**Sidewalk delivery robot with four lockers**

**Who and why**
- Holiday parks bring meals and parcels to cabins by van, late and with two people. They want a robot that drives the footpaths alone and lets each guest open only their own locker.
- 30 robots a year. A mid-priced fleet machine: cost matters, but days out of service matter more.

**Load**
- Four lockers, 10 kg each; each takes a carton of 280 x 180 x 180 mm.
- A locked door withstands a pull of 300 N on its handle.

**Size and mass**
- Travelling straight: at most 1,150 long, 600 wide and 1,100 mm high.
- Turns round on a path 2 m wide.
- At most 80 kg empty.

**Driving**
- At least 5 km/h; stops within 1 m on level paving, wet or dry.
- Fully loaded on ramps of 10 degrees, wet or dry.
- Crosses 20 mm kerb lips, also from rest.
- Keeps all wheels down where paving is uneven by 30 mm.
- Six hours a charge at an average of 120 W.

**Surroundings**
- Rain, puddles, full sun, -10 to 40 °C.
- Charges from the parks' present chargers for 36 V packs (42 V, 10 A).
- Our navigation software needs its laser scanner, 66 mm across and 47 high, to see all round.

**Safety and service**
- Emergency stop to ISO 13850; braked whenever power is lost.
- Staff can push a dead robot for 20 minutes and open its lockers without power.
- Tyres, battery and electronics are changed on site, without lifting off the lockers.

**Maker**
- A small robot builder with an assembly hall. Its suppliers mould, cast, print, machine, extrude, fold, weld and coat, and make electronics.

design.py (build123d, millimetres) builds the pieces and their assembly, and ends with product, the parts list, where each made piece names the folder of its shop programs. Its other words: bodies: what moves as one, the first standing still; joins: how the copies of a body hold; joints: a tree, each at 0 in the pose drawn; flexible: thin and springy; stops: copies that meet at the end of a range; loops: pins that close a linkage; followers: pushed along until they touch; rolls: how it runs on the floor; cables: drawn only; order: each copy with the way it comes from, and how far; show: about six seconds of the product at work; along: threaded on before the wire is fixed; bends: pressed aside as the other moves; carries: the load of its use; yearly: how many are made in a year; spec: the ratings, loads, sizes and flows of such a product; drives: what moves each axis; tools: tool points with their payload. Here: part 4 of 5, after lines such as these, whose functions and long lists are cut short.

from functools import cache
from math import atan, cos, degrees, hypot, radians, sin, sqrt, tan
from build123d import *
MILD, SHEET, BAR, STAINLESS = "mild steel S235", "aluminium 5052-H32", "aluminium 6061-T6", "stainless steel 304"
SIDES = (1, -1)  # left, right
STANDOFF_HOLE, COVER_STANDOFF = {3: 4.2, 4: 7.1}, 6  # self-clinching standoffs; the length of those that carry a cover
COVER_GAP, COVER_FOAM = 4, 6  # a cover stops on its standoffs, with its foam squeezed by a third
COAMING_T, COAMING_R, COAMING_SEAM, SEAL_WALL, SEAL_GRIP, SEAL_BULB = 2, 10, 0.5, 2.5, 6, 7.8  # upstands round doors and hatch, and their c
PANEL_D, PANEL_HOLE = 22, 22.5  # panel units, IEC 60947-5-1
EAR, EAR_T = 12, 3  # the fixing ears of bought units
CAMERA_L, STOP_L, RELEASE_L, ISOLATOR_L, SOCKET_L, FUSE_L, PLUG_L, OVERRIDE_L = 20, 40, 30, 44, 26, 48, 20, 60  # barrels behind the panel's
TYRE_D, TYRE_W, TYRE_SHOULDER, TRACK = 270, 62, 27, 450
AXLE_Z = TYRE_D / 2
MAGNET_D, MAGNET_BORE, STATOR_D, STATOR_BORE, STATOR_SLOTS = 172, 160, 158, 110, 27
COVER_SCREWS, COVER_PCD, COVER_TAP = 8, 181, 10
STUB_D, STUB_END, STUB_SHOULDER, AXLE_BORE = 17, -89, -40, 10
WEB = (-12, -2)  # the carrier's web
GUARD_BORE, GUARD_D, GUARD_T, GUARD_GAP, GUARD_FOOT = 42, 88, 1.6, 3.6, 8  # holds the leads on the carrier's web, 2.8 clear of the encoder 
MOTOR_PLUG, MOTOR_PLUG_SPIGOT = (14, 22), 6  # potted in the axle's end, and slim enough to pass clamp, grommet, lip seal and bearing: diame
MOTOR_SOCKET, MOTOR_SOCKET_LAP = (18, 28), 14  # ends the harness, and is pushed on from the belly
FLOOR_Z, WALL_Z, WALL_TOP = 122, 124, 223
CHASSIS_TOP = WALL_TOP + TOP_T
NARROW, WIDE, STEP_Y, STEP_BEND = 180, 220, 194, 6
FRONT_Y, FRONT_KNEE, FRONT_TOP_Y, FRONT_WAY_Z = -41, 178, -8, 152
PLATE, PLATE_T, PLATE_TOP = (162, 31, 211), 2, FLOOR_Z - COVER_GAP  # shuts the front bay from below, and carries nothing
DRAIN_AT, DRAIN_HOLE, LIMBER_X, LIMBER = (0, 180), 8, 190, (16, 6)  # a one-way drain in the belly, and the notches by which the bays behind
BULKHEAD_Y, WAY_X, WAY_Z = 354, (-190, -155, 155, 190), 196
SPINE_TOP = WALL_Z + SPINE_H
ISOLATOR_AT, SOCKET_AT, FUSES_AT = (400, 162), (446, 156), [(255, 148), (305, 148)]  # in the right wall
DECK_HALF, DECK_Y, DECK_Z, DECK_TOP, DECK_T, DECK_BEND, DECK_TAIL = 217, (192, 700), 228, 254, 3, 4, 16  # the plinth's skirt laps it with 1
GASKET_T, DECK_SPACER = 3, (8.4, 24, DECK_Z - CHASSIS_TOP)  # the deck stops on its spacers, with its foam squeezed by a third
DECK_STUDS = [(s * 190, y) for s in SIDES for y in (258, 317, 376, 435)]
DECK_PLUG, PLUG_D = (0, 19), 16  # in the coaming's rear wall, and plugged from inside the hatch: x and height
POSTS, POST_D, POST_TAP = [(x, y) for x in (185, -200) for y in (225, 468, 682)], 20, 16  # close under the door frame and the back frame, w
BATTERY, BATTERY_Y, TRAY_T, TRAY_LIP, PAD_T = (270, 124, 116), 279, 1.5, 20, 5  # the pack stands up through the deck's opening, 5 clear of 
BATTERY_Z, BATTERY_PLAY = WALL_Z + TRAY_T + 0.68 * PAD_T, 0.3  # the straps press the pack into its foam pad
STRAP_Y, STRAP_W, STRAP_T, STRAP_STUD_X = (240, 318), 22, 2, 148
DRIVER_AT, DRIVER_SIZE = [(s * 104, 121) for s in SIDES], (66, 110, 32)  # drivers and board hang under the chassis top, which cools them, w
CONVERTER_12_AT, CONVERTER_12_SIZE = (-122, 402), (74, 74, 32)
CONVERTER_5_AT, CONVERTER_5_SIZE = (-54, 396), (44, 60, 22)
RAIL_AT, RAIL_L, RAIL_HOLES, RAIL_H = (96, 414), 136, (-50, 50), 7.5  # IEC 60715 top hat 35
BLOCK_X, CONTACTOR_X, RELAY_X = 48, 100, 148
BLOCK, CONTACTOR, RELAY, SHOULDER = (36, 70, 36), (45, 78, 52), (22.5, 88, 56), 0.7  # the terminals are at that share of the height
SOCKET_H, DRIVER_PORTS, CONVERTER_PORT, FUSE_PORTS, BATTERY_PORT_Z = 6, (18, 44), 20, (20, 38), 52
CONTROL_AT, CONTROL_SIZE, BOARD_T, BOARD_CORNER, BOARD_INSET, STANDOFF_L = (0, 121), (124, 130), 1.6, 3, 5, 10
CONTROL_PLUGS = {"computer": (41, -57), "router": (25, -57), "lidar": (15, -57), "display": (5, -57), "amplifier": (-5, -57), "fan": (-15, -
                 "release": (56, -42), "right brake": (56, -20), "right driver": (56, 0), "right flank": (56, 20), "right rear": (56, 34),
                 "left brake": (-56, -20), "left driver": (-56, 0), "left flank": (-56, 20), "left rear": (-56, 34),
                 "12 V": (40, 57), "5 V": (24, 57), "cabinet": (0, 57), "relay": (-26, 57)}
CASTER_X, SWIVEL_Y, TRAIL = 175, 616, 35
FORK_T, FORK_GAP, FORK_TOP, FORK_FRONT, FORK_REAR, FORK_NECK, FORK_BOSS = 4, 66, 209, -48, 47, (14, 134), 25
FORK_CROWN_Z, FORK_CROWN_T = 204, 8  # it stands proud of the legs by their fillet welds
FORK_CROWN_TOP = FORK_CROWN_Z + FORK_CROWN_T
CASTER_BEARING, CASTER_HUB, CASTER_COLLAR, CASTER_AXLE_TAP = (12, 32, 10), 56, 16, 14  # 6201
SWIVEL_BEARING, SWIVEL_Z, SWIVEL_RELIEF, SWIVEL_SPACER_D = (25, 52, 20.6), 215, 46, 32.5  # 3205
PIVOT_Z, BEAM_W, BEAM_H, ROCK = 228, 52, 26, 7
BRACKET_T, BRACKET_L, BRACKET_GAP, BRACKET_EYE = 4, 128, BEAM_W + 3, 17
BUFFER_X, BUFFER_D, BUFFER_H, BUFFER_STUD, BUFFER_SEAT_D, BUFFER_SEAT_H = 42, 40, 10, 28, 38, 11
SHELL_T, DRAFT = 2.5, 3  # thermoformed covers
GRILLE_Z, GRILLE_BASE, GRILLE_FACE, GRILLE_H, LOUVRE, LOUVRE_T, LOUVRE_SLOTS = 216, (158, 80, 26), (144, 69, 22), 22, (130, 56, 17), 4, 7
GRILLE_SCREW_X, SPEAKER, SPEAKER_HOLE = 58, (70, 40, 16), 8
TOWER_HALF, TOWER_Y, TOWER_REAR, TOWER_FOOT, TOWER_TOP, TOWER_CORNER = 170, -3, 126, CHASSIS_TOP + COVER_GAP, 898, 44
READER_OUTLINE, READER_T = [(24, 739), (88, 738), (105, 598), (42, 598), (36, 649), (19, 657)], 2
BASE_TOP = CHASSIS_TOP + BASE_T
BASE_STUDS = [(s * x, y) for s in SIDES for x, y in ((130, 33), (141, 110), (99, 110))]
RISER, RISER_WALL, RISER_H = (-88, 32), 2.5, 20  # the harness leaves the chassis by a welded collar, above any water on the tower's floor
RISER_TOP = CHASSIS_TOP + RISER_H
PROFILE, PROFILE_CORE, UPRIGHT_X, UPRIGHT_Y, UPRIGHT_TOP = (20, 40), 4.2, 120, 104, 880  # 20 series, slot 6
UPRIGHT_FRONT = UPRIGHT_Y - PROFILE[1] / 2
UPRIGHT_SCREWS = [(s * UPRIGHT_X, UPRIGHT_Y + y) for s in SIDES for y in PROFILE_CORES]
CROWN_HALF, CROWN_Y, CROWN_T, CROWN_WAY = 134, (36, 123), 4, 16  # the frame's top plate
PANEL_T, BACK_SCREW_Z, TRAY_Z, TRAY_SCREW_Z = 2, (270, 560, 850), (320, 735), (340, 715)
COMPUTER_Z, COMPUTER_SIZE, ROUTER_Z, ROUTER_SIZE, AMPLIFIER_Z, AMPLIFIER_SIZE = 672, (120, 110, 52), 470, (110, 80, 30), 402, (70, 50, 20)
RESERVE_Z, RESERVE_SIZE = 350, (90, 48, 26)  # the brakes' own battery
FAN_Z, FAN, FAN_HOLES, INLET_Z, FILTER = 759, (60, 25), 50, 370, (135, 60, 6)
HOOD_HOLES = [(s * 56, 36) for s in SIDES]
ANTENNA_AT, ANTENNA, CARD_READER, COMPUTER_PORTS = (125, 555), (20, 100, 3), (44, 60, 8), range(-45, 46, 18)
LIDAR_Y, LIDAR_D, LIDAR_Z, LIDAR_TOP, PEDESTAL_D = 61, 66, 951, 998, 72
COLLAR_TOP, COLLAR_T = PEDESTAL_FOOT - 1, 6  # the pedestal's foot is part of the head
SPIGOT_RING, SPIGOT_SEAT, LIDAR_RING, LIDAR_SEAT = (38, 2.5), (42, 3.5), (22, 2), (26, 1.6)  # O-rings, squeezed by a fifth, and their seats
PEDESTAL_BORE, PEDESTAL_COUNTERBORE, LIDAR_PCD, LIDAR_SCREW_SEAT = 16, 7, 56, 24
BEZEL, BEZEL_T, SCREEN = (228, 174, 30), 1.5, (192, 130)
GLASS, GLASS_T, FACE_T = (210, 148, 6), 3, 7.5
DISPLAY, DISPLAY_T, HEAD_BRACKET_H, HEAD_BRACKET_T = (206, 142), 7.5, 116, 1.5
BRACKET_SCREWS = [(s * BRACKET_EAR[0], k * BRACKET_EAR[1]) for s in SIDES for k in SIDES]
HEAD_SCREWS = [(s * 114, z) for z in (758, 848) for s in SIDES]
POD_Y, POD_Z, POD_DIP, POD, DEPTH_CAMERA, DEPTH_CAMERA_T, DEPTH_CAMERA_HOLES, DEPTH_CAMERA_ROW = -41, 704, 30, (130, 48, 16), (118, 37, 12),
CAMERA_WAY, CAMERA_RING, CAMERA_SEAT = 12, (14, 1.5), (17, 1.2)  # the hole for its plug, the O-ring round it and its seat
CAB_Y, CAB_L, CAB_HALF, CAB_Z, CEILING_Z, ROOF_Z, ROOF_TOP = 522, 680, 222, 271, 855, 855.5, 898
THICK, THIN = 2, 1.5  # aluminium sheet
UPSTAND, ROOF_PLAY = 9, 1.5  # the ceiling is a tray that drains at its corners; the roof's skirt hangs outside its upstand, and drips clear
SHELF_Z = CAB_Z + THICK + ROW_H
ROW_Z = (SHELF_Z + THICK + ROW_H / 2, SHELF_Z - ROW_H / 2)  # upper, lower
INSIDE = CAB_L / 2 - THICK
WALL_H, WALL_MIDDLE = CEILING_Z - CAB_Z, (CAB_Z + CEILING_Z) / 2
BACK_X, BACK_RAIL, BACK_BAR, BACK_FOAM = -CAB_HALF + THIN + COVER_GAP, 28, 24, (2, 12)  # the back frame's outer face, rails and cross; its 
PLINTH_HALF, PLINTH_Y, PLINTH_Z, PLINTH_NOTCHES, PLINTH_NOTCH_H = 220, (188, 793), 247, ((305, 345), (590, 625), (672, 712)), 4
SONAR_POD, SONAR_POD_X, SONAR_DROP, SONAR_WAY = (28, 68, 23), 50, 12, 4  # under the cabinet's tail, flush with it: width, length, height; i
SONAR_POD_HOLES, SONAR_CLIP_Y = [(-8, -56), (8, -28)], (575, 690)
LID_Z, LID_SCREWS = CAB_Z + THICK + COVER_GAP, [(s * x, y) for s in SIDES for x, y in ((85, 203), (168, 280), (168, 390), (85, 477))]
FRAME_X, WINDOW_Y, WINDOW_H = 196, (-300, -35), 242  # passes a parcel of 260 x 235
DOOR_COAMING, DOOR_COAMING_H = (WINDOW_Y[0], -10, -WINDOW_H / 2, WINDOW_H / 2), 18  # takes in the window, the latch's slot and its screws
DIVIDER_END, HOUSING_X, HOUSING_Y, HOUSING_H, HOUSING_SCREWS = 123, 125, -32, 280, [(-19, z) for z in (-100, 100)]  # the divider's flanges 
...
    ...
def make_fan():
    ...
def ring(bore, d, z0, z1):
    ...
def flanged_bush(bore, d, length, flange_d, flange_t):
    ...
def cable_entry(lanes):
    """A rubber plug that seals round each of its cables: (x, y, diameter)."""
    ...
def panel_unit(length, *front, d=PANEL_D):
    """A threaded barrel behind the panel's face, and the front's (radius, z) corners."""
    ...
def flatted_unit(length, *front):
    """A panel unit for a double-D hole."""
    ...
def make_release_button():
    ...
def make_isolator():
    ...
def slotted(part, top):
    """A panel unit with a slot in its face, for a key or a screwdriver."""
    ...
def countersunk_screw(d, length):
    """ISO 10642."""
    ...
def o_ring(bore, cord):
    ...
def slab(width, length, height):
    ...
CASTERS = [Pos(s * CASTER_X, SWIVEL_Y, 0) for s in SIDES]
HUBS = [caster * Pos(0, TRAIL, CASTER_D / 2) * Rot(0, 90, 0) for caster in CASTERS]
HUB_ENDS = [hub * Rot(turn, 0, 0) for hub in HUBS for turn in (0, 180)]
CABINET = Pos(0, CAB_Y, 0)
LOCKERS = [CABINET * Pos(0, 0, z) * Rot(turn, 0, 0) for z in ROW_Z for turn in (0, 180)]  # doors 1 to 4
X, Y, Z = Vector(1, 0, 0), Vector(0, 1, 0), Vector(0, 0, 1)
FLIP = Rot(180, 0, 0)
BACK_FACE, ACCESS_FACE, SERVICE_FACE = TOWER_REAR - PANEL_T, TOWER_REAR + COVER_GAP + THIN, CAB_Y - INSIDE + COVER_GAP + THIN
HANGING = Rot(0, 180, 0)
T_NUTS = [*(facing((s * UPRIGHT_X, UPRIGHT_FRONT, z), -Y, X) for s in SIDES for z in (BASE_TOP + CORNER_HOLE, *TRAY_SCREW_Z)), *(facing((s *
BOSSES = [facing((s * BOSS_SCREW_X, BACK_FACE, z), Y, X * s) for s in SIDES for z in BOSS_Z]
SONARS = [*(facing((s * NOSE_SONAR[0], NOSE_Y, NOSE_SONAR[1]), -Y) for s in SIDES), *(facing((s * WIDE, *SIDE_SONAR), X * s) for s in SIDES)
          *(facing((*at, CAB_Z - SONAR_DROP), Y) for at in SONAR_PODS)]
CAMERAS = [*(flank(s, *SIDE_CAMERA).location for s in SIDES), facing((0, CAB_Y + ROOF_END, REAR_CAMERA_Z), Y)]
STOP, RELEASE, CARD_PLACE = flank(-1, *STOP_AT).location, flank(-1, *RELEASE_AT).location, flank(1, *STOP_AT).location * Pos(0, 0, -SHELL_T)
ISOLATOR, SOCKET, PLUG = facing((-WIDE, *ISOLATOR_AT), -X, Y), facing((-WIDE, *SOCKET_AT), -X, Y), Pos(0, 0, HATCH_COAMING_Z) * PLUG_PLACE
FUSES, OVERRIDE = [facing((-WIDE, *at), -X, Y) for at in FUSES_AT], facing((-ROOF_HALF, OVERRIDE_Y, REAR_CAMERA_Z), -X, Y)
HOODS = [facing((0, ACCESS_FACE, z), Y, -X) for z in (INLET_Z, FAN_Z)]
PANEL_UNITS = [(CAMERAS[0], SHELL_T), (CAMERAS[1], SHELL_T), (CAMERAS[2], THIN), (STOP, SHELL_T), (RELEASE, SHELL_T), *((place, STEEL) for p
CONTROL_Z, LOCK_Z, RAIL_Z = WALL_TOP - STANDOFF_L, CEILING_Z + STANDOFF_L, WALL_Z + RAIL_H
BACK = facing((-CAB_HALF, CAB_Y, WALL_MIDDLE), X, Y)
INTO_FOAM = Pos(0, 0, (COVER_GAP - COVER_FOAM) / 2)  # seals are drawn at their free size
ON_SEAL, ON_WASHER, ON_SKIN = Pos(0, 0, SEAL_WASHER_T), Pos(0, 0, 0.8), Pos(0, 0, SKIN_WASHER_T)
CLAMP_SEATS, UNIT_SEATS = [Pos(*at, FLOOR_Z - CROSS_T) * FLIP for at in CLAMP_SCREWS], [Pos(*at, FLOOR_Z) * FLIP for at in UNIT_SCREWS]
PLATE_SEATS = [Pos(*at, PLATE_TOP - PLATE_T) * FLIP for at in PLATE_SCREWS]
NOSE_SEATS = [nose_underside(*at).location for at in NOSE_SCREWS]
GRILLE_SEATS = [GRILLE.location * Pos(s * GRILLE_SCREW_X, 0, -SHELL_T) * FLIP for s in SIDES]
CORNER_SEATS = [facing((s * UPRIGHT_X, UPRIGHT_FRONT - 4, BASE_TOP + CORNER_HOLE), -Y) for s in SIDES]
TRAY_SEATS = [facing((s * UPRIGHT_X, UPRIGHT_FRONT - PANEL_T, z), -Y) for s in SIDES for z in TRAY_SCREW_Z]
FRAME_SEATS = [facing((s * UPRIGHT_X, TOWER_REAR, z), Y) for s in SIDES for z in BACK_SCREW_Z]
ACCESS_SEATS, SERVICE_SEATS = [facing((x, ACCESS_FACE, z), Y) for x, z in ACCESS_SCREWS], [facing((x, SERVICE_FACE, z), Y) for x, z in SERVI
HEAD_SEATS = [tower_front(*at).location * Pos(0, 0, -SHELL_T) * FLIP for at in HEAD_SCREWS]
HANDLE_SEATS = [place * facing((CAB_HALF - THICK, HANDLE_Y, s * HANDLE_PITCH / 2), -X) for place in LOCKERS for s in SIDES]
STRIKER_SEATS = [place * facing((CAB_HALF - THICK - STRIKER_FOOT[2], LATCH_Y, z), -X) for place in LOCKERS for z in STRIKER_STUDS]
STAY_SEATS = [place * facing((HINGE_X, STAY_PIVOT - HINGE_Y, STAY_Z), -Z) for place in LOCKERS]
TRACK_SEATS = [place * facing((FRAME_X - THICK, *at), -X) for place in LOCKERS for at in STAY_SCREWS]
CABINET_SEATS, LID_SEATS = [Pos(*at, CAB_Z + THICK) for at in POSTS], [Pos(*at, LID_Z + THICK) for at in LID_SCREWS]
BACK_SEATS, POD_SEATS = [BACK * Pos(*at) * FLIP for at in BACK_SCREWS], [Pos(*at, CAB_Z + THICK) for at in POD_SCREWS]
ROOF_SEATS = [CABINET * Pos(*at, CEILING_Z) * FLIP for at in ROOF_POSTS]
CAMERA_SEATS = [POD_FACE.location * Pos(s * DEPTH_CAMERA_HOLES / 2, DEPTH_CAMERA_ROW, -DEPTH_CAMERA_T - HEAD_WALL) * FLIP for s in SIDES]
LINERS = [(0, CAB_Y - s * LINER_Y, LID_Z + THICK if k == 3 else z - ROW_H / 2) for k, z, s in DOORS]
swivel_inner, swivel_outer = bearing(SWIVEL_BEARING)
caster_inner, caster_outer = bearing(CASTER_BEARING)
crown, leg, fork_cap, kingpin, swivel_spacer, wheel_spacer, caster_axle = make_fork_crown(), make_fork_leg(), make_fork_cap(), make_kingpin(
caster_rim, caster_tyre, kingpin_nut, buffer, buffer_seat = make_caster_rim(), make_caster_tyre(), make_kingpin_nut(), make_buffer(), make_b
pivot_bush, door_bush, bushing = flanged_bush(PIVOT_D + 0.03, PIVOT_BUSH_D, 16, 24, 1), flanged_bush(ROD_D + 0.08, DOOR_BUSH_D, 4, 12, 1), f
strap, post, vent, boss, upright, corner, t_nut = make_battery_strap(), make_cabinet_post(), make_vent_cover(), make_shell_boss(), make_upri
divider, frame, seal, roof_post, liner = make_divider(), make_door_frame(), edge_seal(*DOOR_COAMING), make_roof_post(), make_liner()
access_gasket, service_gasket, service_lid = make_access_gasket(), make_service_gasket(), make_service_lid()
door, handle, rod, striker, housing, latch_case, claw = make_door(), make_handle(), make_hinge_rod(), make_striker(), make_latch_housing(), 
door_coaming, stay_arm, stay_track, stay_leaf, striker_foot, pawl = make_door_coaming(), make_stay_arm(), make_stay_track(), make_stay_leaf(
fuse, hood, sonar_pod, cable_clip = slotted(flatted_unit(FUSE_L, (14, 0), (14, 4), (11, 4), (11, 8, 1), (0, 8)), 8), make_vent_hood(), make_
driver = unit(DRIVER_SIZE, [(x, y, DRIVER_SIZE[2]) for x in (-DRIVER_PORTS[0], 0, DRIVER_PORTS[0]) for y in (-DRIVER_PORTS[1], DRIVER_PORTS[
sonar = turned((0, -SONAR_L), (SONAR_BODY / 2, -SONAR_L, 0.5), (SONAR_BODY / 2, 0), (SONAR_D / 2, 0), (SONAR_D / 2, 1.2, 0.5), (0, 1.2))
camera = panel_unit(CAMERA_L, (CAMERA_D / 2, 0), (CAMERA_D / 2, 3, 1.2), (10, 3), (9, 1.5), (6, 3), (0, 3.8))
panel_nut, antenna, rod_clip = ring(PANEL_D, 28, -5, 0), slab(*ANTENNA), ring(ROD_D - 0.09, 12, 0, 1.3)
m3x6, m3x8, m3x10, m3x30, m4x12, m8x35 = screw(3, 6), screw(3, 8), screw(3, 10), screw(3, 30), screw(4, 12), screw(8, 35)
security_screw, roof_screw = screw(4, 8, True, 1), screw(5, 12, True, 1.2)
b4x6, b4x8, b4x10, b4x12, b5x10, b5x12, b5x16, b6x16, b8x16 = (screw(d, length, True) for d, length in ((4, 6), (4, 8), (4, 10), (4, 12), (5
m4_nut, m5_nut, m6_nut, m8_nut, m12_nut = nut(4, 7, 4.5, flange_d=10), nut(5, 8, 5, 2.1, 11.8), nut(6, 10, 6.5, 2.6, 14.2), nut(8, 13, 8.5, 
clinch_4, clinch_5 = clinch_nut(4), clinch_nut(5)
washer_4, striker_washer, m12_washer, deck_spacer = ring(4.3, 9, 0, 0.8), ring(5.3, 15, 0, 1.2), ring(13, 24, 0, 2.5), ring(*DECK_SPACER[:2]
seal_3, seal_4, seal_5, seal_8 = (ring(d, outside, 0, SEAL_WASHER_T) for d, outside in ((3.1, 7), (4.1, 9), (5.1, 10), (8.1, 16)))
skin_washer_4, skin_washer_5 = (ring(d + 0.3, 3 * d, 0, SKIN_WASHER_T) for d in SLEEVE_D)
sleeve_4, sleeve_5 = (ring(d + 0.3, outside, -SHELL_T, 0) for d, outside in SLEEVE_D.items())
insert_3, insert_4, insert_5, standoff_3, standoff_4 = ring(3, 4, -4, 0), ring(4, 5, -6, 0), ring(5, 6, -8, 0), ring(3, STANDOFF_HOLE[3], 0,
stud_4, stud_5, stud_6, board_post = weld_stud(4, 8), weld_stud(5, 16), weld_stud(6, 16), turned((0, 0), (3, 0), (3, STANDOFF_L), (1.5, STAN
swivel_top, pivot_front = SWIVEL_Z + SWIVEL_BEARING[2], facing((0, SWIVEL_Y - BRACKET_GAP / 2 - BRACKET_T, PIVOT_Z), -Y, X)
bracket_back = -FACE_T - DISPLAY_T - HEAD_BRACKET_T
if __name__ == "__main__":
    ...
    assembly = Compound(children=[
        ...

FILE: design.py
        Pos(0, SWIVEL_Y, PIVOT_Z) * make_rocker_beam(),  # Rocker beam-1
        *[facing((0, SWIVEL_Y + s * BEAM_W / 2, PIVOT_Z), Y * s) * pivot_bush for s in SIDES],  # Pivot bush
        pivot_front * Pos(0, 0, -BRACKET_GAP - 2 * BRACKET_T) * make_pivot_pin(),  # Pivot pin-1
        pivot_front * m12_washer,  # Washer-1
        pivot_front * Pos(0, 0, 2.5) * m12_nut,  # Locknut-1
        *[Pos(s * BUFFER_X, SWIVEL_Y, SPINE_TOP + BRACKET_T) * buffer_seat for s in SIDES],  # Buffer seat
        *[Pos(s * BUFFER_X, SWIVEL_Y, SPINE_TOP + BRACKET_T + BUFFER_SEAT_H) * buffer for s in SIDES],  # Buffer
        *[Pos(s * BUFFER_X, SWIVEL_Y, SPINE_TOP) * FLIP * m8_nut for s in SIDES],  # Buffer nut
        *[place * Pos(0, 0, SWIVEL_Z) * swivel_inner for place in CASTERS],  # Swivel bearing inner
        *[place * Pos(0, 0, SWIVEL_Z) * swivel_outer for place in CASTERS],  # Swivel bearing outer
        *[place * Pos(0, 0, FORK_CROWN_TOP) * swivel_spacer for place in CASTERS],  # Swivel spacer
        *[place * Pos(0, 0, FORK_CROWN_Z) * kingpin for place in CASTERS],  # Kingpin
        *[place * Pos(0, 0, swivel_top) * kingpin_nut for place in CASTERS],  # Kingpin nut
        *[place * Pos(0, 0, FORK_CROWN_Z) * crown for place in CASTERS],  # Fork crown
        *[place * facing((x, 0, 0), X, Y) * leg for place in CASTERS for x in (FORK_GAP / 2, -FORK_GAP / 2 - FORK_T)],  # Fork leg
        *[place * caster_axle for place in HUBS],  # Caster axle
        *[place * caster_rim for place in HUBS],  # Caster rim
        *[place * caster_tyre for place in HUBS],  # Caster tyre
        *[place * Pos(0, 0, CASTER_HUB / 2 - CASTER_BEARING[2]) * caster_inner for place in HUB_ENDS],  # Caster bearing inner
        *[place * Pos(0, 0, CASTER_HUB / 2 - CASTER_BEARING[2]) * caster_outer for place in HUB_ENDS],  # Caster bearing outer
        *[place * Pos(0, 0, CASTER_HUB / 2) * wheel_spacer for place in HUB_ENDS],  # Wheel spacer
        *[place * Pos(0, 0, FORK_GAP / 2 + FORK_T) * b6x16 for place in HUB_ENDS],  # Caster screw
        *[place * Pos(0, 0, FORK_GAP / 2 + FORK_T) * fork_cap for place in HUB_ENDS],  # Fork cap

        Pos(0, 0, PLATE_TOP - PLATE_T) * make_drive_plate(),  # Drive plate-1
        Pos(*DRAIN_AT, PLATE_TOP) * make_drain_valve(),  # Drain valve-1
        Pos(0, 0, PLATE_TOP) * INTO_FOAM * make_plate_gasket(),  # Plate gasket-1
        *[seat * seal_4 for seat in PLATE_SEATS],  # Plate washer
        *[seat * ON_SEAL * b4x8 for seat in PLATE_SEATS],  # Plate screw
        *[Pos(*at, WALL_TOP) * HANGING * stud_4 for at in DRIVER_STUDS],  # Driver stud
        *[Pos(*at, WALL_TOP) * HANGING * driver for at in DRIVER_AT],  # Motor driver
        *[Pos(*at, WALL_TOP - EAR_T) * HANGING * m4_nut for at in DRIVER_STUDS],  # Driver nut
        Pos(*CONVERTER_12_AT, WALL_Z) * unit(CONVERTER_12_SIZE, [(0, s * CONVERTER_PORT, CONVERTER_12_SIZE[2]) for s in SIDES], 8),  # Converter 12 V-1
        Pos(*CONVERTER_5_AT, WALL_Z) * unit(CONVERTER_5_SIZE, [(0, s * CONVERTER_PORT, CONVERTER_5_SIZE[2]) for s in SIDES], 4),  # Converter 5 V-1
        FUSES[0] * fuse,  # Main fuse-1
        FUSES[1] * fuse,  # Charge fuse-1
        *[seat * seal_4 for seat in UNIT_SEATS],  # Unit washer
        *[seat * ON_SEAL * b4x8 for seat in UNIT_SEATS],  # Unit screw
        Pos(*RAIL_AT, WALL_Z) * make_rail(),  # Rail-1
        *[Pos(*at, WALL_Z + 1) * m4_nut for at in RAIL_STUDS],  # Rail nut
        Pos(BLOCK_X, RAIL_AT[1], RAIL_Z) * rail_unit(*BLOCK),  # Distribution block-1
        Pos(CONTACTOR_X, RAIL_AT[1], RAIL_Z) * rail_unit(*CONTACTOR),  # Contactor-1
        Pos(RELAY_X, RAIL_AT[1], RAIL_Z) * rail_unit(*RELAY),  # Safety relay-1
        *[Pos(*at, WALL_TOP) * HANGING * board_post for at in board_holes(CONTROL_SIZE, CONTROL_AT)],  # Board post
        Pos(*CONTROL_AT, CONTROL_Z) * HANGING * make_control_board(),  # Control board-1
        *[Pos(*at, CONTROL_Z - BOARD_T) * HANGING * m3x6 for at in board_holes(CONTROL_SIZE, CONTROL_AT)],  # Board screw
        Pos(0, BATTERY_Y, WALL_Z + TRAY_T) * make_battery_pad(),  # Battery pad-1
        Pos(0, BATTERY_Y, BATTERY_Z) * make_battery(),  # Battery-1
        *[Pos(0, y, WALL_Z) * strap for y in STRAP_Y],  # Battery strap
        *[Pos(*at, WALL_Z + STRAP_T) * m4_nut for at in STRAP_STUDS],  # Strap nut
        ISOLATOR * make_isolator(),  # Isolator-1
        SOCKET * flatted_unit(SOCKET_L, (14, 0), (14, 10, 1), (0, 10)),  # Charge socket-1
        *[place * sonar for place in SONARS],  # Sonar
        *[place * Pos(0, 0, -t) * panel_nut for place, t in PANEL_UNITS],  # Panel nut

        Pos(0, 0, (CHASSIS_TOP + DECK_Z - GASKET_T) / 2) * make_deck_gasket(),  # Deck gasket-1
        *[Pos(*at, CHASSIS_TOP) * deck_spacer for at in DECK_SPACERS],  # Deck spacer
        Pos(0, 0, DECK_Z) * make_deck(),  # Deck-1
        Pos(0, 0, DECK_Z) * make_deck_tail(),  # Deck tail-1
        *[Pos(*at, DECK_Z + DECK_T) * m6_nut for at in DECK_STUDS],  # Deck nut
        Pos(0, 0, HATCH_COAMING_Z) * make_hatch_coaming(),  # Hatch coaming-1
        Pos(0, 0, HATCH_COAMING_Z) * HANGING * edge_seal(*HATCH_COAMING),  # Hatch seal-1
        PLUG * panel_unit(PLUG_L, (10, 0), (10, PLUG_L, 2), (0, PLUG_L), d=PLUG_D),  # Deck plug-1
        PLUG * Pos(0, 0, -COAMING_T) * ring(PLUG_D, 21, -4, 0),  # Plug nut-1
        *[Pos(*at, DECK_Z + DECK_T) * post for at in POSTS],  # Cabinet post

        make_nose(),  # Nose-1
        *[seat * sleeve_5 for seat in NOSE_SEATS],  # Nose sleeve
        *[seat * skin_washer_5 for seat in NOSE_SEATS],  # Nose washer
        *[seat * ON_SKIN * b5x12 for seat in NOSE_SEATS],  # Nose screw
        GRILLE.location * make_grille_rim(),  # Grille rim-1
        GRILLE.location * Pos(0, 0, GRILLE_H - LOUVRE_T) * make_louvre(),  # Louvre-1
        GRILLE.location * slab(*SPEAKER),  # Speaker-1
        *[GRILLE.location * Pos(s * GRILLE_SCREW_X, 0) * FLIP * insert_4 for s in SIDES],  # Grille insert
        *[seat * sleeve_4 for seat in GRILLE_SEATS],  # Grille sleeve
        *[seat * skin_washer_4 for seat in GRILLE_SEATS],  # Grille washer
        *[seat * ON_SKIN * b4x10 for seat in GRILLE_SEATS],  # Grille screw

        Pos(0, 0, CHASSIS_TOP) * make_tower_base(),  # Tower base-1
        *[Pos(*at, BASE_TOP) * m6_nut for at in BASE_STUDS],  # Base nut
        *[Pos(s * UPRIGHT_X, UPRIGHT_Y, BASE_TOP) * upright for s in SIDES],  # Upright
        Pos(0, 0, UPRIGHT_TOP) * make_tower_top(),  # Tower top-1
        Pos(0, LIDAR_Y, UPRIGHT_TOP) * FLIP * flanged_bush(CROWN_WAY - 3, CROWN_WAY, CROWN_T, CROWN_WAY + 3, 1.5),  # Lidar bushing-1
        *[Pos(*at, CHASSIS_TOP) * FLIP * countersunk_screw(5, 16) for at in UPRIGHT_SCREWS],  # Base screw
        *[Pos(*at, UPRIGHT_TOP + CROWN_T) * b5x16 for at in UPRIGHT_SCREWS],  # Upright screw
        *[place * t_nut for place in T_NUTS],  # T-nut
        *[Pos(s * UPRIGHT_X, UPRIGHT_FRONT, BASE_TOP) * corner for s in SIDES],  # Corner bracket
        *[Pos(*at, BASE_TOP + 4) * b4x8 for at in FOOT_SCREWS],  # Foot screw
        *[seat * washer_4 for seat in CORNER_SEATS],  # Corner washer
        *[seat * ON_WASHER * b4x10 for seat in CORNER_SEATS],  # Corner screw
        Pos(0, UPRIGHT_FRONT, 0) * make_equipment_tray(),  # Equipment tray-1

        *[facing((x, TRAY_FACE - PANEL_T, z), -Y) * clinch_4 for x, z in TRAY_UNIT_SCREWS],  # Tray nut
        *[seat * washer_4 for seat in TRAY_SEATS],  # Tray washer
        *[seat * ON_WASHER * b4x8 for seat in TRAY_SEATS],  # Tray screw
        facing((0, TRAY_FACE, COMPUTER_Z), Y, -X) * unit(COMPUTER_SIZE, [*((x, COMPUTER_SIZE[1] / 2, COMPUTER_SIZE[2] / 2) for x in COMPUTER_PORTS), *side_ports(COMPUTER_SIZE, -30, 0)], 12, side_ears(COMPUTER_SIZE)),  # Computer-1
        facing((0, TRAY_FACE, ROUTER_Z), Y, -X) * unit(ROUTER_SIZE, side_ports(ROUTER_SIZE, -15, 15), ears=side_ears(ROUTER_SIZE)),  # Router-1
        facing((0, TRAY_FACE, AMPLIFIER_Z), Y, -X) * unit(AMPLIFIER_SIZE, side_ports(AMPLIFIER_SIZE, 0), ears=side_ears(AMPLIFIER_SIZE)),  # Amplifier-1
        facing((0, TRAY_FACE, RESERVE_Z), Y, -X) * unit(RESERVE_SIZE, side_ports(RESERVE_SIZE, 0)[:1], ears=side_ears(RESERVE_SIZE)),  # Brake battery-1
        *[facing((x, TRAY_FACE + EAR_T, z), Y) * b4x8 for x, z in TRAY_UNIT_SCREWS],  # Equipment screw
        Pos(0, 0, CHASSIS_TOP) * make_foot_gasket(),  # Foot gasket-1
        make_tower_shell(),  # Tower shell-1
        *[place * boss for place in BOSSES],  # Shell boss
        *[place * insert_4 for place in BOSSES],  # Boss insert
        *[facing((s * ANTENNA_AT[0], TOWER_Y + SHELL_T, ANTENNA_AT[1]), Y, X) * antenna for s in SIDES],  # Antenna
        flank(1, *READER_OUTLINE[0]).location * make_reader_panel(),  # Reader panel-1
        CARD_PLACE * slab(*CARD_READER),  # Card reader-1
        *[place * camera for place in CAMERAS],  # Camera
        STOP * panel_unit(STOP_L, (15, 0), (15, 8), (9, 8), (9, 15), (20, 15), (20, 23, 4), (0, 25)),  # Stop button-1
        RELEASE * make_release_button(),  # Release button-1
        facing((0, TOWER_REAR, 0), -Y, X) * make_tower_back(),  # Tower back-1
        facing((0, TOWER_REAR, 0), -Y, X) * make_tower_seal(),  # Tower seal-1
        *[seat * washer_4 for seat in FRAME_SEATS],  # Frame washer
        *[seat * ON_WASHER * b4x8 for seat in FRAME_SEATS],  # Frame screw
        *[place * Pos(0, 0, PANEL_T) * b4x8 for place in BOSSES],  # Shell screw
        *[seat * Pos(0, 0, -THIN - COVER_STANDOFF) * standoff_4 for seat in ACCESS_SEATS],  # Access standoff
        *[facing((0, TOWER_REAR, z), Y, X) * INTO_FOAM * access_gasket for z in ROW_Z],  # Access gasket
        facing((0, ACCESS_FACE, 0), -Y, X) * make_fan_panel(),  # Fan panel-1
        facing((0, ACCESS_FACE, 0), -Y, X) * make_inlet_panel(),  # Inlet panel-1
        *[seat * seal_4 for seat in ACCESS_SEATS],  # Access washer
        *[seat * ON_SEAL * security_screw for seat in ACCESS_SEATS],  # Access screw
        facing((0, ACCESS_FACE - THIN, FAN_Z), -Y, X) * make_fan(),  # Fan-1
        *[facing((x, ACCESS_FACE, z), Y) * b4x12 for x, z in FAN_SCREWS],  # Fan screw
        *[place * hood for place in HOODS],  # Vent hood
        *[place * Pos(*at) * FLIP * insert_4 for place in HOODS for at in HOOD_HOLES],  # Hood insert
        *[place * Pos(*at, -THIN) * FLIP * b4x8 for place in HOODS for at in HOOD_HOLES],  # Hood screw
        *[place * slab(*FILTER) for place in HOODS],  # Air filter
        Pos(0, LIDAR_Y, LIDAR_Z) * make_pedestal(),  # Pedestal-1
        Pos(0, LIDAR_Y, LIDAR_Z) * make_lidar(),  # Lidar-1
        Pos(0, LIDAR_Y, LIDAR_Z - LIDAR_SEAT[1] / 2) * o_ring(*LIDAR_RING),  # Lidar ring-1
        Pos(0, LIDAR_Y, COLLAR_TOP - SPIGOT_SEAT[1] + SPIGOT_RING[1] / 2) * o_ring(*SPIGOT_RING),  # Spigot ring-1
        *[Pos(x, LIDAR_Y + y, LIDAR_Z - LIDAR_SCREW_SEAT) * FLIP * m3x30 for x, y in LIDAR_HOLES],  # Lidar screw
        *[Pos(x, LIDAR_Y + y, UPRIGHT_TOP) * FLIP * m4x12 for x, y in SPIGOT_HOLES],  # Pedestal screw

        FACE.location * make_left_head(),  # Left head-1
        FACE.location * make_right_head(),  # Right head-1
        *[tower_front(*at).location * FLIP * insert_4 for at in HEAD_SCREWS],  # Head insert
        FACE.location * make_head_seal(),  # Head seal-1
        *[seat * sleeve_4 for seat in HEAD_SEATS],  # Head sleeve
        *[seat * skin_washer_4 for seat in HEAD_SEATS],  # Head washer
        *[seat * ON_SKIN * b4x10 for seat in HEAD_SEATS],  # Head screw
        FACE.location * Pos(0, 0, -BEZEL_T) * make_bezel(),  # Bezel-1
        FACE.location * Pos(0, 0, -BEZEL_T - GLASS_T) * make_face_glass(),  # Face glass-1
        FACE.location * Pos(0, 0, -FACE_T) * make_display(),  # Display-1
        FACE.location * Pos(0, 0, bracket_back) * make_head_bracket(),  # Head bracket-1
        *[FACE.location * Pos(*at, -FACE_T - DISPLAY_T) * FLIP * insert_3 for at in BRACKET_SCREWS],  # Bracket insert
        *[FACE.location * Pos(*at, bracket_back) * FLIP * m3x6 for at in BRACKET_SCREWS],  # Bracket screw
        POD_FACE.location * make_depth_camera(),  # Depth camera-1
        POD_FACE.location * Pos(0, DEPTH_CAMERA_ROW, -DEPTH_CAMERA_T - CAMERA_SEAT[1] / 2) * o_ring(*CAMERA_RING),  # Camera ring-1
        *[seat * seal_3 for seat in CAMERA_SEATS],  # Camera washer
        *[seat * ON_SEAL * m3x8 for seat in CAMERA_SEATS],  # Camera screw

        CABINET * Pos(0, 0, CAB_Z) * make_cabinet_floor(),  # Cabinet floor-1
        Pos(0, 0, CAB_Z - THIN) * make_plinth(),  # Plinth-1
        *[Pos(*at, CAB_Z) * sonar_pod for at in SONAR_PODS],  # Sonar pod
        *[Pos(*at, CAB_Z) * insert_4 for at in POD_SCREWS],  # Pod insert
        *[seat * seal_4 for seat in POD_SEATS],  # Pod washer
        *[seat * ON_SEAL * b4x8 for seat in POD_SEATS],  # Pod screw
        *[Pos(x, y, CAB_Z) * cable_clip for x, _ in SONAR_PODS for y in SONAR_CLIP_Y],  # Cable clip
        *[facing((x, PLINTH_Y[1] - THIN, CAB_Z - SONAR_DROP), -Y) * flanged_bush(3, 2 * SONAR_WAY + 0.4, THIN + 0.8, 11, 1) for x, _ in SONAR_PODS],  # Sonar grommet
        CABINET * Pos(0, 0, SHELF_Z) * make_shelf(),  # Shelf-1
        CABINET * Pos(0, 0, CEILING_Z) * make_ceiling(),  # Ceiling-1
        CABINET * Pos(0, 0, WALL_MIDDLE) * make_end_wall(),  # End wall-1
        CABINET * Pos(0, 0, WALL_MIDDLE) * make_service_wall(),  # Service wall-1
        *[seat * Pos(0, 0, -THIN - COVER_STANDOFF) * standoff_4 for seat in SERVICE_SEATS],  # Service standoff
        *[facing((0, CAB_Y - INSIDE, z), Y, X) * INTO_FOAM * service_gasket for z in ROW_Z],  # Service gasket
        *[facing((0, SERVICE_FACE, z), -Y, X) * service_lid for z in ROW_Z],  # Service lid
        *[seat * seal_4 for seat in SERVICE_SEATS],  # Service washer
        *[seat * ON_SEAL * security_screw for seat in SERVICE_SEATS],  # Service screw
        *[facing((0, CAB_Y + THIN / 2, z), -Y, X) * divider for z in ROW_Z],  # Divider
        *[facing((FRAME_X - THICK, CAB_Y, z), X, Y) * frame for z in ROW_Z],  # Door frame
        *[place * facing((FRAME_X, 0, 0), X, Y) * door_coaming for place in LOCKERS],  # Door coaming
        *[place * facing((FRAME_X + DOOR_COAMING_H, 0, 0), X, Y) * seal for place in LOCKERS],  # Door seal
        BACK * Pos(0, 0, THIN + COVER_GAP) * make_back_frame(),  # Back frame-1
        Pos(POST_WAY_X, CAB_Y, CAB_Z + THICK) * cable_entry(POST_LANES),  # Post grommet-1
        *[place * housing for place in LOCKERS],  # Latch housing
        *[place * facing((FRAME_X - THICK - THIN, *at), -X) * clinch_4 for place in LOCKERS for at in HOUSING_SCREWS],  # Housing nut
        *[place * facing((FRAME_X, *at), X) * security_screw for place in LOCKERS for at in HOUSING_SCREWS],  # Housing screw
        *[place * Pos(0, LATCH_Y, 0) * latch_case for place in LOCKERS],  # Latch case
        *[place * Pos(0, LATCH_Y, 0) * claw for place in LOCKERS],  # Latch claw
        *[place * Pos(0, LATCH_Y, 0) * pawl for place in LOCKERS],  # Latch pawl
        *[place * facing((x, HOUSING_Y, z), -Y) * security_screw for place in LOCKERS for x, z in LATCH_SCREWS],  # Latch screw
        *[place * facing((CAB_HALF, 0, 0), -X, Y) * door for place in LOCKERS],  # Door
        *[place * facing((HINGE_X, -HINGE_Y, s * DOOR_H / 2), Z * s) * door_bush for place in LOCKERS for s in SIDES],  # Hinge bush
        *[place * facing((CAB_HALF, HANDLE_Y, 0), X, Y) * handle for place in LOCKERS],  # Handle
        *[place * facing((CAB_HALF, HANDLE_Y, s * HANDLE_PITCH / 2), -X) * insert_5 for place in LOCKERS for s in SIDES],  # Handle insert
        *[seat * seal_5 for seat in HANDLE_SEATS],  # Handle washer
        *[seat * ON_SEAL * b5x10 for seat in HANDLE_SEATS],  # Handle screw
        *[place * Pos(0, LATCH_Y, 0) * striker for place in LOCKERS],  # Striker
        *[place * facing((CAB_HALF - THICK, LATCH_Y, 0), -X, Y) * striker_foot for place in LOCKERS],  # Striker foot
        *[place * facing((CAB_HALF - THICK, LATCH_Y, z), -X) * stud_5 for place in LOCKERS for z in STRIKER_STUDS],  # Striker stud
        *[seat * striker_washer for seat in STRIKER_SEATS],  # Striker washer
        *[seat * Pos(0, 0, 1.2) * m5_nut for seat in STRIKER_SEATS],  # Striker nut
        *[seat * Pos(0, 0, -COVER_STANDOFF) * standoff_4 for seat in STAY_SEATS],  # Stay standoff
        *[place * Pos(0, 0, STAY_Z) * stay_arm for place in LOCKERS],  # Stay arm
        *[place * Pos(0, 0, STAY_Z) * stay_track for place in LOCKERS],  # Stay track
        *[place * Pos(0, 0, STAY_Z) * stay_leaf for place in LOCKERS],  # Stay leaf
        *[seat * washer_4 for seat in STAY_SEATS],  # Stay washer
        *[seat * ON_WASHER * b4x6 for seat in STAY_SEATS],  # Stay screw
        *[seat * seal_4 for seat in TRACK_SEATS],  # Track washer
        *[seat * ON_SEAL * b4x8 for seat in TRACK_SEATS],  # Track screw
        *[Pos(HINGE_X, CAB_Y - s * HINGE_Y, ROD_FOOT) * rod for s in SIDES],  # Hinge rod
        *[Pos(HINGE_X, CAB_Y - s * HINGE_Y, CEILING_Z + THIN) * rod_clip for s in SIDES],  # Rod clip
        *[CABINET * Pos(*at, CEILING_Z) * standoff_3 for at in board_holes(LOCK_SIZE, LOCK_AT)],  # Standoff
        CABINET * Pos(*LOCK_AT, LOCK_Z) * make_lock_board(),  # Lock board-1
        *[CABINET * Pos(*at, LOCK_Z + BOARD_T) * m3x6 for at in board_holes(LOCK_SIZE, LOCK_AT)],  # Board screw
        CABINET * Pos(0, 0, CEILING_Z + UPSTAND) * make_roof_seal(),  # Roof seal-1
        CABINET * Pos(0, 0, ROOF_TOP - THIN) * make_roof(),  # Roof-1
        OVERRIDE * slotted(flatted_unit(OVERRIDE_L, (13, 0), (13, 3, 1), (0, 3)), 3),  # Override lock-1
        *[CABINET * Pos(*at, CEILING_Z + THIN) * roof_post for at in ROOF_POSTS],  # Roof post
        *[seat * seal_5 for seat in ROOF_SEATS],  # Roof washer
        *[seat * ON_SEAL * roof_screw for seat in ROOF_SEATS],  # Roof screw
        *[seat * seal_8 for seat in CABINET_SEATS],  # Cabinet washer
        *[seat * ON_SEAL * b8x16 for seat in CABINET_SEATS],  # Cabinet screw
        *[Pos(*at, CAB_Z) * standoff_4 for at in LID_SCREWS],  # Lid standoff
        Pos(0, 0, CAB_Z + THICK) * INTO_FOAM * make_hatch_gasket(),  # Hatch gasket-1
        Pos(0, 0, LID_Z) * make_hatch_lid(),  # Hatch lid-1
        *[seat * seal_4 for seat in LID_SEATS],  # Lid washer
        *[seat * ON_SEAL * security_screw for seat in LID_SEATS],  # Lid screw
        *[Pos(at) * liner for at in LINERS],  # Liner
        BACK * make_back_panel(),  # Back panel-1
        BACK * Pos(0, 0, THIN) * INTO_FOAM * foam_frame(2 * (INSIDE - BACK_FOAM[0]), WALL_H - 2 * BACK_FOAM[0], BACK_FOAM[1] - BACK_FOAM[0], COVER_FOAM),  # Back seal-1
        *[seat * Pos(0, 0, -THIN - COVER_STANDOFF) * standoff_4 for seat in BACK_SEATS],  # Back standoff
        *[seat * seal_4 for seat in BACK_SEATS],  # Back washer
        *[seat * ON_SEAL * security_screw for seat in BACK_SEATS],  # Back screw
    ])


# The product

WHITE, GREEN, GREY, BLACK, BLACK_ANODISED = "#f1f1ee paint", "#7cb82f paint", "#8d9090 paint", "#161616 paint", "#1c1c1e anodised aluminium"
A2 = {"finish": "stainless steel", "material": STAINLESS}
LATCH = "rotary locker latch, solenoid 12 V 2 A pulse, with sprung claw, state switch and override lever"
STAY = "sliding door stay, stainless, arm 130, with captive slider and hold-open spring"


def copies(name, *numbers):
    """Copies of a piece by number; ranges count too."""
    return [f"{name}-{k}" for number in numbers for k in (number if isinstance(number, range) else [number])]


def batch(name, size, k=1):
    """The k-th lot of so many copies."""
    return copies(name, range(size * (k - 1) + 1, size * k + 1))


def made(material, finish, *names, **more):
    return {name: {"folder": name.lower().replace(" ", "_"), "material": material, "finish": finish, **more} for name in names}


def standard(size, *names, **more):
    return {name: {"bought": size, **more} for name in names}


def bought(name, what, grams, finish="black plastic", material="ABS", threads=()):
    return {name: {"bought": what, "grams": grams, "finish": finish, "material": material, **({"threads": list(threads)} if threads else {})}}


def thread(d, start, end, male=False):
    return {"male": male, "d": d, "pitch": {3: 0.5, 4: 0.7, 5: 0.8, 6: 1, 8: 1.25, 16: 1.5, 20: 1, 22: 1.5}[d], "from": list(start), "to": list(end)}


def underneath(size):
    return [thread(4, (*at, 0), (*at, 9)) for at in feet(size)]


def barrel(length, d=PANEL_D):
    return [thread(d, (0, 0, 0), (0, 0, -length), True)]


def several(names, *same):
    return {name: what for name in names for what in bought(name, *same).values()}


def put(names, way=None, travel=60, **more):
    return {"put": [names] if isinstance(names, str) else names, **({"from": list(way), "travel": travel} if way is not None else {}), **more}


def group(name, *steps):
    return {"group": name, "steps": list(steps)}


def screwed(what, size, *way, k=1, **more):
    """The k-th lot of so many washers, then their screws."""
    return [put(batch(f"{what} {kind}", size, k), *way, **more) for kind in ("washer", "screw")]


def tipped(at, angle):
    return {"at": list(at), "axis": list(X), "angle": angle}


def joined(kind, piece, *others):
    return [[piece, other, kind] for other in others]


def wheel_steps(k, out):
    """Each bearing is pressed into its seat by its outer ring; shell and cover then slide on by hand, with the brake held off, so that the hexagon turns its discs into line."""
    one = lambda name: f"{name}-{k}"
    bearing_of = lambda n: [f"Wheel bearing inner-{n}", f"Wheel bearing outer-{n}"]
    return [group(f"stator {k}", put(one("Stator carrier")), put(one("Stator"), -out), put([one("Brake body"), one("Brake disc")], out), put(batch("Brake screw", 3, k), -out),
                  put(one("Encoder head"), -out), put(batch("Encoder screw", 2, k), -out)),
            group(f"rotor {k}", put(one("Wheel shell")), put(bearing_of(2 * k), -out), put(one("Magnet ring"), -out), put(one("Tyre"), -out, 90), put(one("End cap"), out), put(one("Hub cap"), out), put(one("Cap ring"), out)),
            group(f"cover {k}", put(one("Wheel cover")), put(bearing_of(2 * k - 1), out), put(one("Encoder ring"), out), put(one("Lip seal"), -out)),
            group(f"wheel {k}", put(one("Drive axle")), put(one("Key"), -Z), put(f"@stator {k}", out), put(one("Lead guard"), -out, 100), put(batch("Guard screw", 3, k), -out), put(one("Motor plug"), -out),
                  put(one("Shim"), out), put(f"@rotor {k}", out, 90), put(f"@cover {k}", -out, 120), put(batch("Cover screw", COVER_SCREWS, k), -out)),
            put(one("Axle grommet"), out), put(f"@wheel {k}", out, 140), *screwed("Clamp", 2, -Z, k=k), put(one("Motor socket"), path=[list(out * -30), [0, 90, 0], [0, 0, -80]])]


def caster_steps(k):
    one = lambda name: f"{name}-{k}"
    bearing_of = lambda n: [f"Caster bearing inner-{n}", f"Caster bearing outer-{n}"]
    return [group(f"caster wheel {k}", put([one("Caster rim"), one("Caster tyre")]), put(bearing_of(2 * k - 1), X), put(one("Caster axle"), -X, 90), put(bearing_of(2 * k), -X),
                  put(f"Wheel spacer-{2 * k - 1}", X), put(f"Wheel spacer-{2 * k}", -X)),
            group(f"caster {k}", put(one("Fork crown")), put(f"Fork leg-{2 * k - 1}", X), put(f"Fork leg-{2 * k}", -X), put(one("Kingpin"), -Z, 160), put(one("Swivel spacer"), Z), put(f"@caster wheel {k}", -Z, 220),
                  put(f"Caster screw-{2 * k - 1}", X), put(f"Caster screw-{2 * k}", -X), put(f"Fork cap-{2 * k - 1}", X), put(f"Fork cap-{2 * k}", -X)),
            put([one("Swivel bearing inner"), one("Swivel bearing outer")], -Z), put(f"@caster {k}", -Z), put(one("Kingpin nut"), Z)]


def locker_steps(k, aside, up):
    one, inside = lambda name: f"{name}-{k}", [list(up * -20), [-60, 0, 0]]
    return [group(f"latch {k}", put(one("Latch housing")), put(batch("Housing nut", 2, k), path=[[-10, 0, 0], [0, -aside.Y * 40, 0]]), put([one("Latch case"), one("Latch claw"), one("Latch pawl")], -aside), put(batch("Latch screw", 2, k), aside)),
            put(f"@latch {k}", turn=tipped(point(LOCKERS[k - 1], 0, HOUSING_Y, HOUSING_H / 2), -60), path=[list(aside * 15 - up * 60), [-440, 0, 0]]), put(batch("Housing screw", 2, k), X), put(one("Door seal"), X),
            group(f"handle {k}", put(one("Handle")), put(batch("Handle insert", 2, k), -X)),
            group(f"striker {k}", put(one("Striker foot")), put(one("Striker"), -X)),
            group(f"door {k}", put(one("Door")), put(batch("Striker stud", 2, k), -X), put(f"Hinge bush-{2 * k - 1}", up), put(f"Hinge bush-{2 * k}", -up), put(one("Stay standoff"), up),
                  put(f"@handle {k}", X), *screwed("Handle", 2, -X, k=k), put(f"@striker {k}", -X), put(batch("Striker washer", 2, k), -X), put(batch("Striker nut", 2, k), -X),
                  put([one("Stay arm"), one("Stay track"), one("Stay leaf")], path=inside), *screwed("Stay", 1, k=k, path=inside))]


def by_locker(k, lift=0):
    """The way out through the hatch of the upper or the lower front locker, lifted to pass the tower's opening, and then through the middle of the locker's back."""
    return [*[[0, 5, 0], [0, 0, lift]] * bool(lift), [0, 225, 0], [0, 0, (2 * k - 3) * 8], [-400, 0, 0]]


def service_steps(k, panel):
    return [put(f"Access gasket-{k}", path=by_locker(k)), put(panel, path=by_locker(k)), *screwed("Access", 8, k=k, path=by_locker(k)),
            put(f"Service gasket-{k}", path=by_locker(k)), put(f"Service lid-{k}", path=by_locker(k)), *screwed("Service", 8, k=k, path=by_locker(k))]


def hinge(name, on, moves, at, axis, **more):
    return {"name": name, "type": "hinge", "on": on, "moves": moves, "at": list(at), "axis": list(axis), **more}


def lead(d, colour, *corners, bend=3.5):
    """A cable that runs straight between its corners, and bends round each at so many diameters. None crosses a moving joint."""
    corners = [Vector(corner) for corner in corners]
    corners = [corners[0], *(b for a, b, c in zip(corners, corners[1:], corners[2:]) if (b - a).get_angle(c - b) > 0.1), corners[-1]]
    ways = [(b - a).normalized() for a, b in zip(corners, corners[1:])]
    stations = [(corners[0], ways[0])]
    for corner, before, after in zip(corners[1:], ways, ways[1:]):
        half, r = radians(before.get_angle(after)) / 2, bend * d
        middle = corner + (after - before).normalized() * (r / cos(half) - r)
        stations += [(corner - before * r * tan(half), before), *[(middle, (before + after).normalized())] * (half > 0.3), (corner + after * r * tan(half), after)]
    stations.append((corners[-1], ways[-1]))
    return {"d": d, "finish": f"{colour} rubber", "through": [["chassis", [round(v, 2) for v in at], [round(v, 4) for v in way]] for at, way in stations]}


def point(place, x=0, y=0, z=0):
    return (place * Pos(x, y, z)).position


def leaving(at, way, length):
    """A lead's first straight, out of its terminal."""
    return [Vector(at), Vector(at) + way * length]


def rising(x, y, z, level):
    return [(x, y, z), (x, y, level)]


def behind(place, length, straight):
    """Out of the back of a panel unit."""
    return [point(place, z=-length), point(place, z=-length - straight)]


def control(plug, level):
    """Down from the control board."""
    x, y = CONTROL_PLUGS[plug]
    return rising(CONTROL_AT[0] - x, CONTROL_AT[1] + y, CONTROL_Z - BOARD_T, level)


def driver_port(k, x, end, level):
    """Down from a driver's front or rear row of sockets."""
    return rising(DRIVER_AT[k][0] + x, DRIVER_AT[k][1] + end * DRIVER_PORTS[1], WALL_TOP - DRIVER_SIZE[2] - SOCKET_H, level)


def lock(plug, level):
    x, y = LOCK_PLUGS[plug]
    return rising(LOCK_AT[0] + x, CAB_Y + LOCK_AT[1] + y, LOCK_Z + BOARD_T, level)


def socket(at, size, x, y, level):
    """Up from a unit on the chassis floor."""
    return rising(at[0] + x, at[1] + y, WALL_Z + size[2] + SOCKET_H, level)


def fuse_lead(k, port, level):
    """Up from a tab of a fuse holder."""
    y, z = FUSES_AT[k]
    return rising(FUSE_PORTS[port] - WIDE, y, z + PANEL_D / 2, level)


def terminal(unit_x, size, x, y, level):
    """Up from the shoulder of a unit on the rail."""
    return rising(unit_x + x, RAIL_AT[1] + y, RAIL_Z + SHOULDER * size[2], level)


def bulkhead(way, x, z, *ys):
    """A lane through one of the bulkhead's four bushings."""
    return [(WAY_X[way] + x, y, WAY_Z + z) for y in ys]

def riser(lane, *zs):
    x, y, _ = RISER_LANES[lane]
    return [(RISER[0] + x, RISER[1] + y, z) for z in zs]


def front_wall(lane, *ys):
    x, z, _ = FRONT_LANES[lane]
    return [(x, y, FRONT_WAY_Z + z) for y in ys]


def centre_post(x, y, *zs):
    return [(POST_WAY_X + x, CAB_Y + y, z) for z in zs]


def port(size, z, side, up, reach, out=0):
    """Sideways out of a unit on the tower's tray."""
    return leaving((side * (size[0] / 2 + SOCKET_H), TRAY_FACE + size[2] / 2 + out, z + up), X * side, reach)


def top_port(k, level):
    return rising(COMPUTER_PORTS[k], TRAY_FACE + COMPUTER_SIZE[2] / 2, COMPUTER_Z + COMPUTER_SIZE[1] / 2 + SOCKET_H, level)


def to_tray(lane, size, z, up, reach, out=0):
    """Up the riser, under the tray's lower edge, and to a unit's right side."""
    socket, corner = port(size, z, -1, up, reach, out)
    return [*riser(lane, RISER_TOP + 24 - RISER_LANES[lane][1]), (corner.X, corner.Y, TRAY_Z[0] - 6), corner, socket]


def hub_leads(wheel):
    """From winding, encoder and brake, under the guard in a glass-fibre sleeve, into the axle's slot and on to its plug: three phases from one side; Hall sensors, encoder and brake from the other."""
    window, edge, web, low, high = CARRIER_WINDOWS[2], GUARD_BORE / 2 - 0.5, WEB[0] - GUARD_GAP / 2, -19.5, -15.4
    radial = lambda r, angle, z: (r * sin(radians(angle)), r * cos(radians(angle)), z)
    winding = lambda angle: [radial(STATOR_BORE / 2 + 6, angle, -17.5), radial(GUARD_D / 2 + 2, angle, web)]
    ways = [*((PHASE, colour, [*winding(10 * s), (5 * s, edge, web), (1.4 * s, 12, -14.4), (1.4 * s, 1.2, high)]) for s, colour in zip(SIDES, ("blue", "yellow"))),
            (PHASE, "green", [*winding(0), (0, edge, web), (0, 3.55, low)]),
            (SENSOR, "grey", [*winding(195), (0, -edge, web), (0, -3.65, low)]),
            (SENSOR, "grey", [(-22, -12, web), (-22, -edge, web), (-1.3, -edge, web), (-1.3, -1.45, high)]),
            (SENSOR, "black", [(*window, WEB[1]), (*window, web), (1.3, window[1], web), (1.3, -1.45, high)])]
    return [lead(d, colour, *(point(wheel, *at) for at in way), point(wheel, *way[-1][:2], STUB_END + MOTOR_PLUG_SPIGOT), bend=3.1) for d, colour, way in ways]


def socket_leads(k, hand, side):
    """From a motor's socket, in the same order, to its driver and the control board."""
    back = TRACK / 2 + STUB_END - MOTOR_PLUG[1] + MOTOR_SOCKET_LAP - MOTOR_SOCKET[1]
    out = lambda y, z, straight: leaving((side * back, y, AXLE_Z + z), X * -side, straight)
    to_driver = lambda y, z, straight, x: [*out(y, z, straight), *driver_port(k, side * x, -1, AXLE_Z + z)[::-1]]
    ways = [(PHASE, "blue", to_driver(-2, 3, 16, -3)), (PHASE, "yellow", to_driver(2, 0, 12, 3)), (PHASE, "green", to_driver(2, -3, 12, 0)),
            (SENSOR, "grey", to_driver(-2, 0, 20, -DRIVER_PORTS[0])), (SENSOR, "grey", to_driver(2, 3, 13, DRIVER_PORTS[0])),
            (SENSOR, "black", [*out(-2, -3, 44), *control(f"{hand} brake", AXLE_Z - 3)[::-1]])]
    return [lead(d, colour, *way, bend=3.1) for d, colour, way in ways]


def latch_lead(k, z, s):
    x, y = 0.5, -s * (6.5 if k < 3 else 2.3)
    top = z + max(s * edge for edge in LATCH_Z)
    return lead(2.5, "grey", *lock(k, 882 + k), *centre_post(x, y, 882 + k, top + 50), *rising(LATCH_X[0] + 8, CAB_Y + s * LATCH_Y, top, top + 20)[::-1])


def override_cable(k, z, s):
    """A Bowden cable from the key lock, down the centre post, to a latch's lever."""
    x, y, beside, level = LEVER_X - POST_WAY_X, -s * (5.8 if k < 3 else 2.5), 4 * k - 10, 880 + 3.2 * k
    return lead(3, "black", point(OVERRIDE, beside, 0, -OVERRIDE_L), point(OVERRIDE, beside, 0, -OVERRIDE_L - 60), (LEVER_X - 50, OVERRIDE_Y + beside, level), *centre_post(x, y, level, z + 90),
                *rising(LEVER_X, CAB_Y + s * (LATCH_Y + LATCH_T / 2 + LEVER_OUT), z + LEVER_LUG, z + 45)[::-1], bend=8)


PACK, PACK_Z = -BATTERY[0] / 2 - 8, BATTERY_Z + BATTERY_PORT_Z
PLUG_IN = lambda x, z, reach: leaving(point(PLUG, x, z, PLUG_L), -Y, reach)
PLUG_OUT = lambda x, z, reach: leaving(point(PLUG, x, z, -PLUG_L), Y, reach)
SENSOR, PHASE = 2.5, 2.7  # the diameter of a sensor or brake lead, and of a 2.5 mm2 core in FEP

# Rails
#   36 V, 32 A, 6 mm2: battery, main fuse, isolator, distribution block; through the contactor to both drivers (each 14 A from the pack at 25 A in the phases, all 2.5 mm2), and by a fused way each to both converters.
#   42 V, 10 A: charge socket, charge fuse, the pack's protection board. Only the plus core ends on the fuse; a cable with several cores is drawn as one
#   12 V, 9 A of the converter's 15: to the control board, for its controller, and through its fuses to computer with its USB (3 A), lidar and display (1.1 A), router, fan, safety relay, contactor coil, brakes and cabinet (2 A pulse).
#   5 V, 1.2 A of the converter's 5: to the control board, through a fuse with a suppressor behind it, and by a fuse each to the amplifier (2 A) and the sonars (0.5 A).
#   12 V reserve, 1.7 A for 25 minutes: the brake battery, which the 12 V rail keeps charged, feeds nothing but the release switch.
# Loads
#   Each motor: its driver, by three phase leads; Hall sensors and encoder: the same driver, by a lead each; all pass the plug in the axle's end. The driver hears the control board by CAN.
#   Each brake: a switched output of the control board, fed through the safety relay, with a clamp diode that lets it drop at once.
#   Release switch, while its key is held over: one pole puts the brake battery on both coils, the other shuts their return past the board's switches, so a robot without pack, fuse, converter or controller can be pushed.
#   Stop button: both channels to the safety relay, which drops the contactor, the drivers' torque-off inputs and the brakes.
#   The relay is fed through two switches in series on the control board: the controller opens one on a fault or a remote stop, and a watchdog the other, 0.1 s after the controller's last heartbeat.
#   The relay's own supply also passes the charge socket's break contact, so the robot stays braked while a charger is plugged in.
#   Sonars: six inputs of the control board, the rear two through the deck plug. Fan: a switched output of it.
#   Latches and their switches: the lock board, which has 12 V and CAN through the deck plug; the rear camera's USB takes the same plug.
#   Lidar (Ethernet), router (Ethernet), display, depth camera, side cameras and card reader (USB): the computer. Speaker: the amplifier.
# Without power, the key of the override lock pulls the lever of each latch by a Bowden cable.
cables = [
    lead(4.5, "red", (PACK, BATTERY_Y - 8, PACK_Z), (PACK - 18, BATTERY_Y - 8, PACK_Z), *fuse_lead(0, 1, PACK_Z)[::-1]),
    lead(4.5, "red", *fuse_lead(0, 0, 190), *bulkhead(1, -4.5, 4.5, 325, ISOLATOR_AT[0] - 5), (WAY_X[1] - 4.5, ISOLATOR_AT[0] - 5, ISOLATOR_AT[1]), point(ISOLATOR, -5, 0, -ISOLATOR_L)),
    lead(4.5, "red", *leaving(point(ISOLATOR, 5, 0, -ISOLATOR_L), X, 16.5), (WAY_X[1] - 4.5, ISOLATOR_AT[0] + 5, 202), *terminal(BLOCK_X, BLOCK, -9, -29, 202)[::-1]),
    lead(4.5, "black", (PACK, BATTERY_Y + 8, PACK_Z), (PACK - 22, BATTERY_Y + 8, PACK_Z), *bulkhead(1, 4.5, 4.5, 335, 378), *terminal(BLOCK_X, BLOCK, 9, -29, 212)[::-1]),
    lead(4.5, "orange", *behind(SOCKET, SOCKET_L, 17), (SOCKET_L + 17 - WIDE, SOCKET_AT[0], WAY_Z - 4.5), *bulkhead(0, 4.5, -4.5, 380, 335), *fuse_lead(1, 1, WAY_Z - 4.5)[::-1]),
    lead(4.5, "orange", *fuse_lead(1, 0, PACK_Z), (PACK - 22, BATTERY_Y, PACK_Z), (PACK, BATTERY_Y, PACK_Z)),
    lead(7, "black", *terminal(BLOCK_X, BLOCK, 10, 29, 195), *terminal(CONTACTOR_X, CONTACTOR, 10, 29, 195)[::-1]),
    lead(4, "black", *terminal(BLOCK_X, BLOCK, -2, 29, 196), *socket(CONVERTER_12_AT, CONVERTER_12_SIZE, 0, CONVERTER_PORT, 196)[::-1]),
    lead(4, "black", *terminal(BLOCK_X, BLOCK, -12, 26, 189), *socket(CONVERTER_5_AT, CONVERTER_5_SIZE, 0, CONVERTER_PORT, 189)[::-1]),
    lead(6, "black", *terminal(CONTACTOR_X, CONTACTOR, 8, -26, 194), *bulkhead(2, 4.5, -2, 388, 300), (159.5, 200, 150), *driver_port(0, 0, 1, 150)[::-1]),
    lead(6, "black", *terminal(CONTACTOR_X, CONTACTOR, -10, -34, 201), *bulkhead(2, -3, 5, 380, 310), (149, 240, 138), (149, 200, 138), *driver_port(1, 0, 1, 138)[::-1]),
    lead(4.5, "red", *socket(CONVERTER_12_AT, CONVERTER_12_SIZE, 0, -CONVERTER_PORT, WAY_Z - 4.5), *bulkhead(1, -4.5, -4.5, 382, 250), (-156, 203, 168), (-70, 203, 168), *control("12 V", 168)[::-1]),
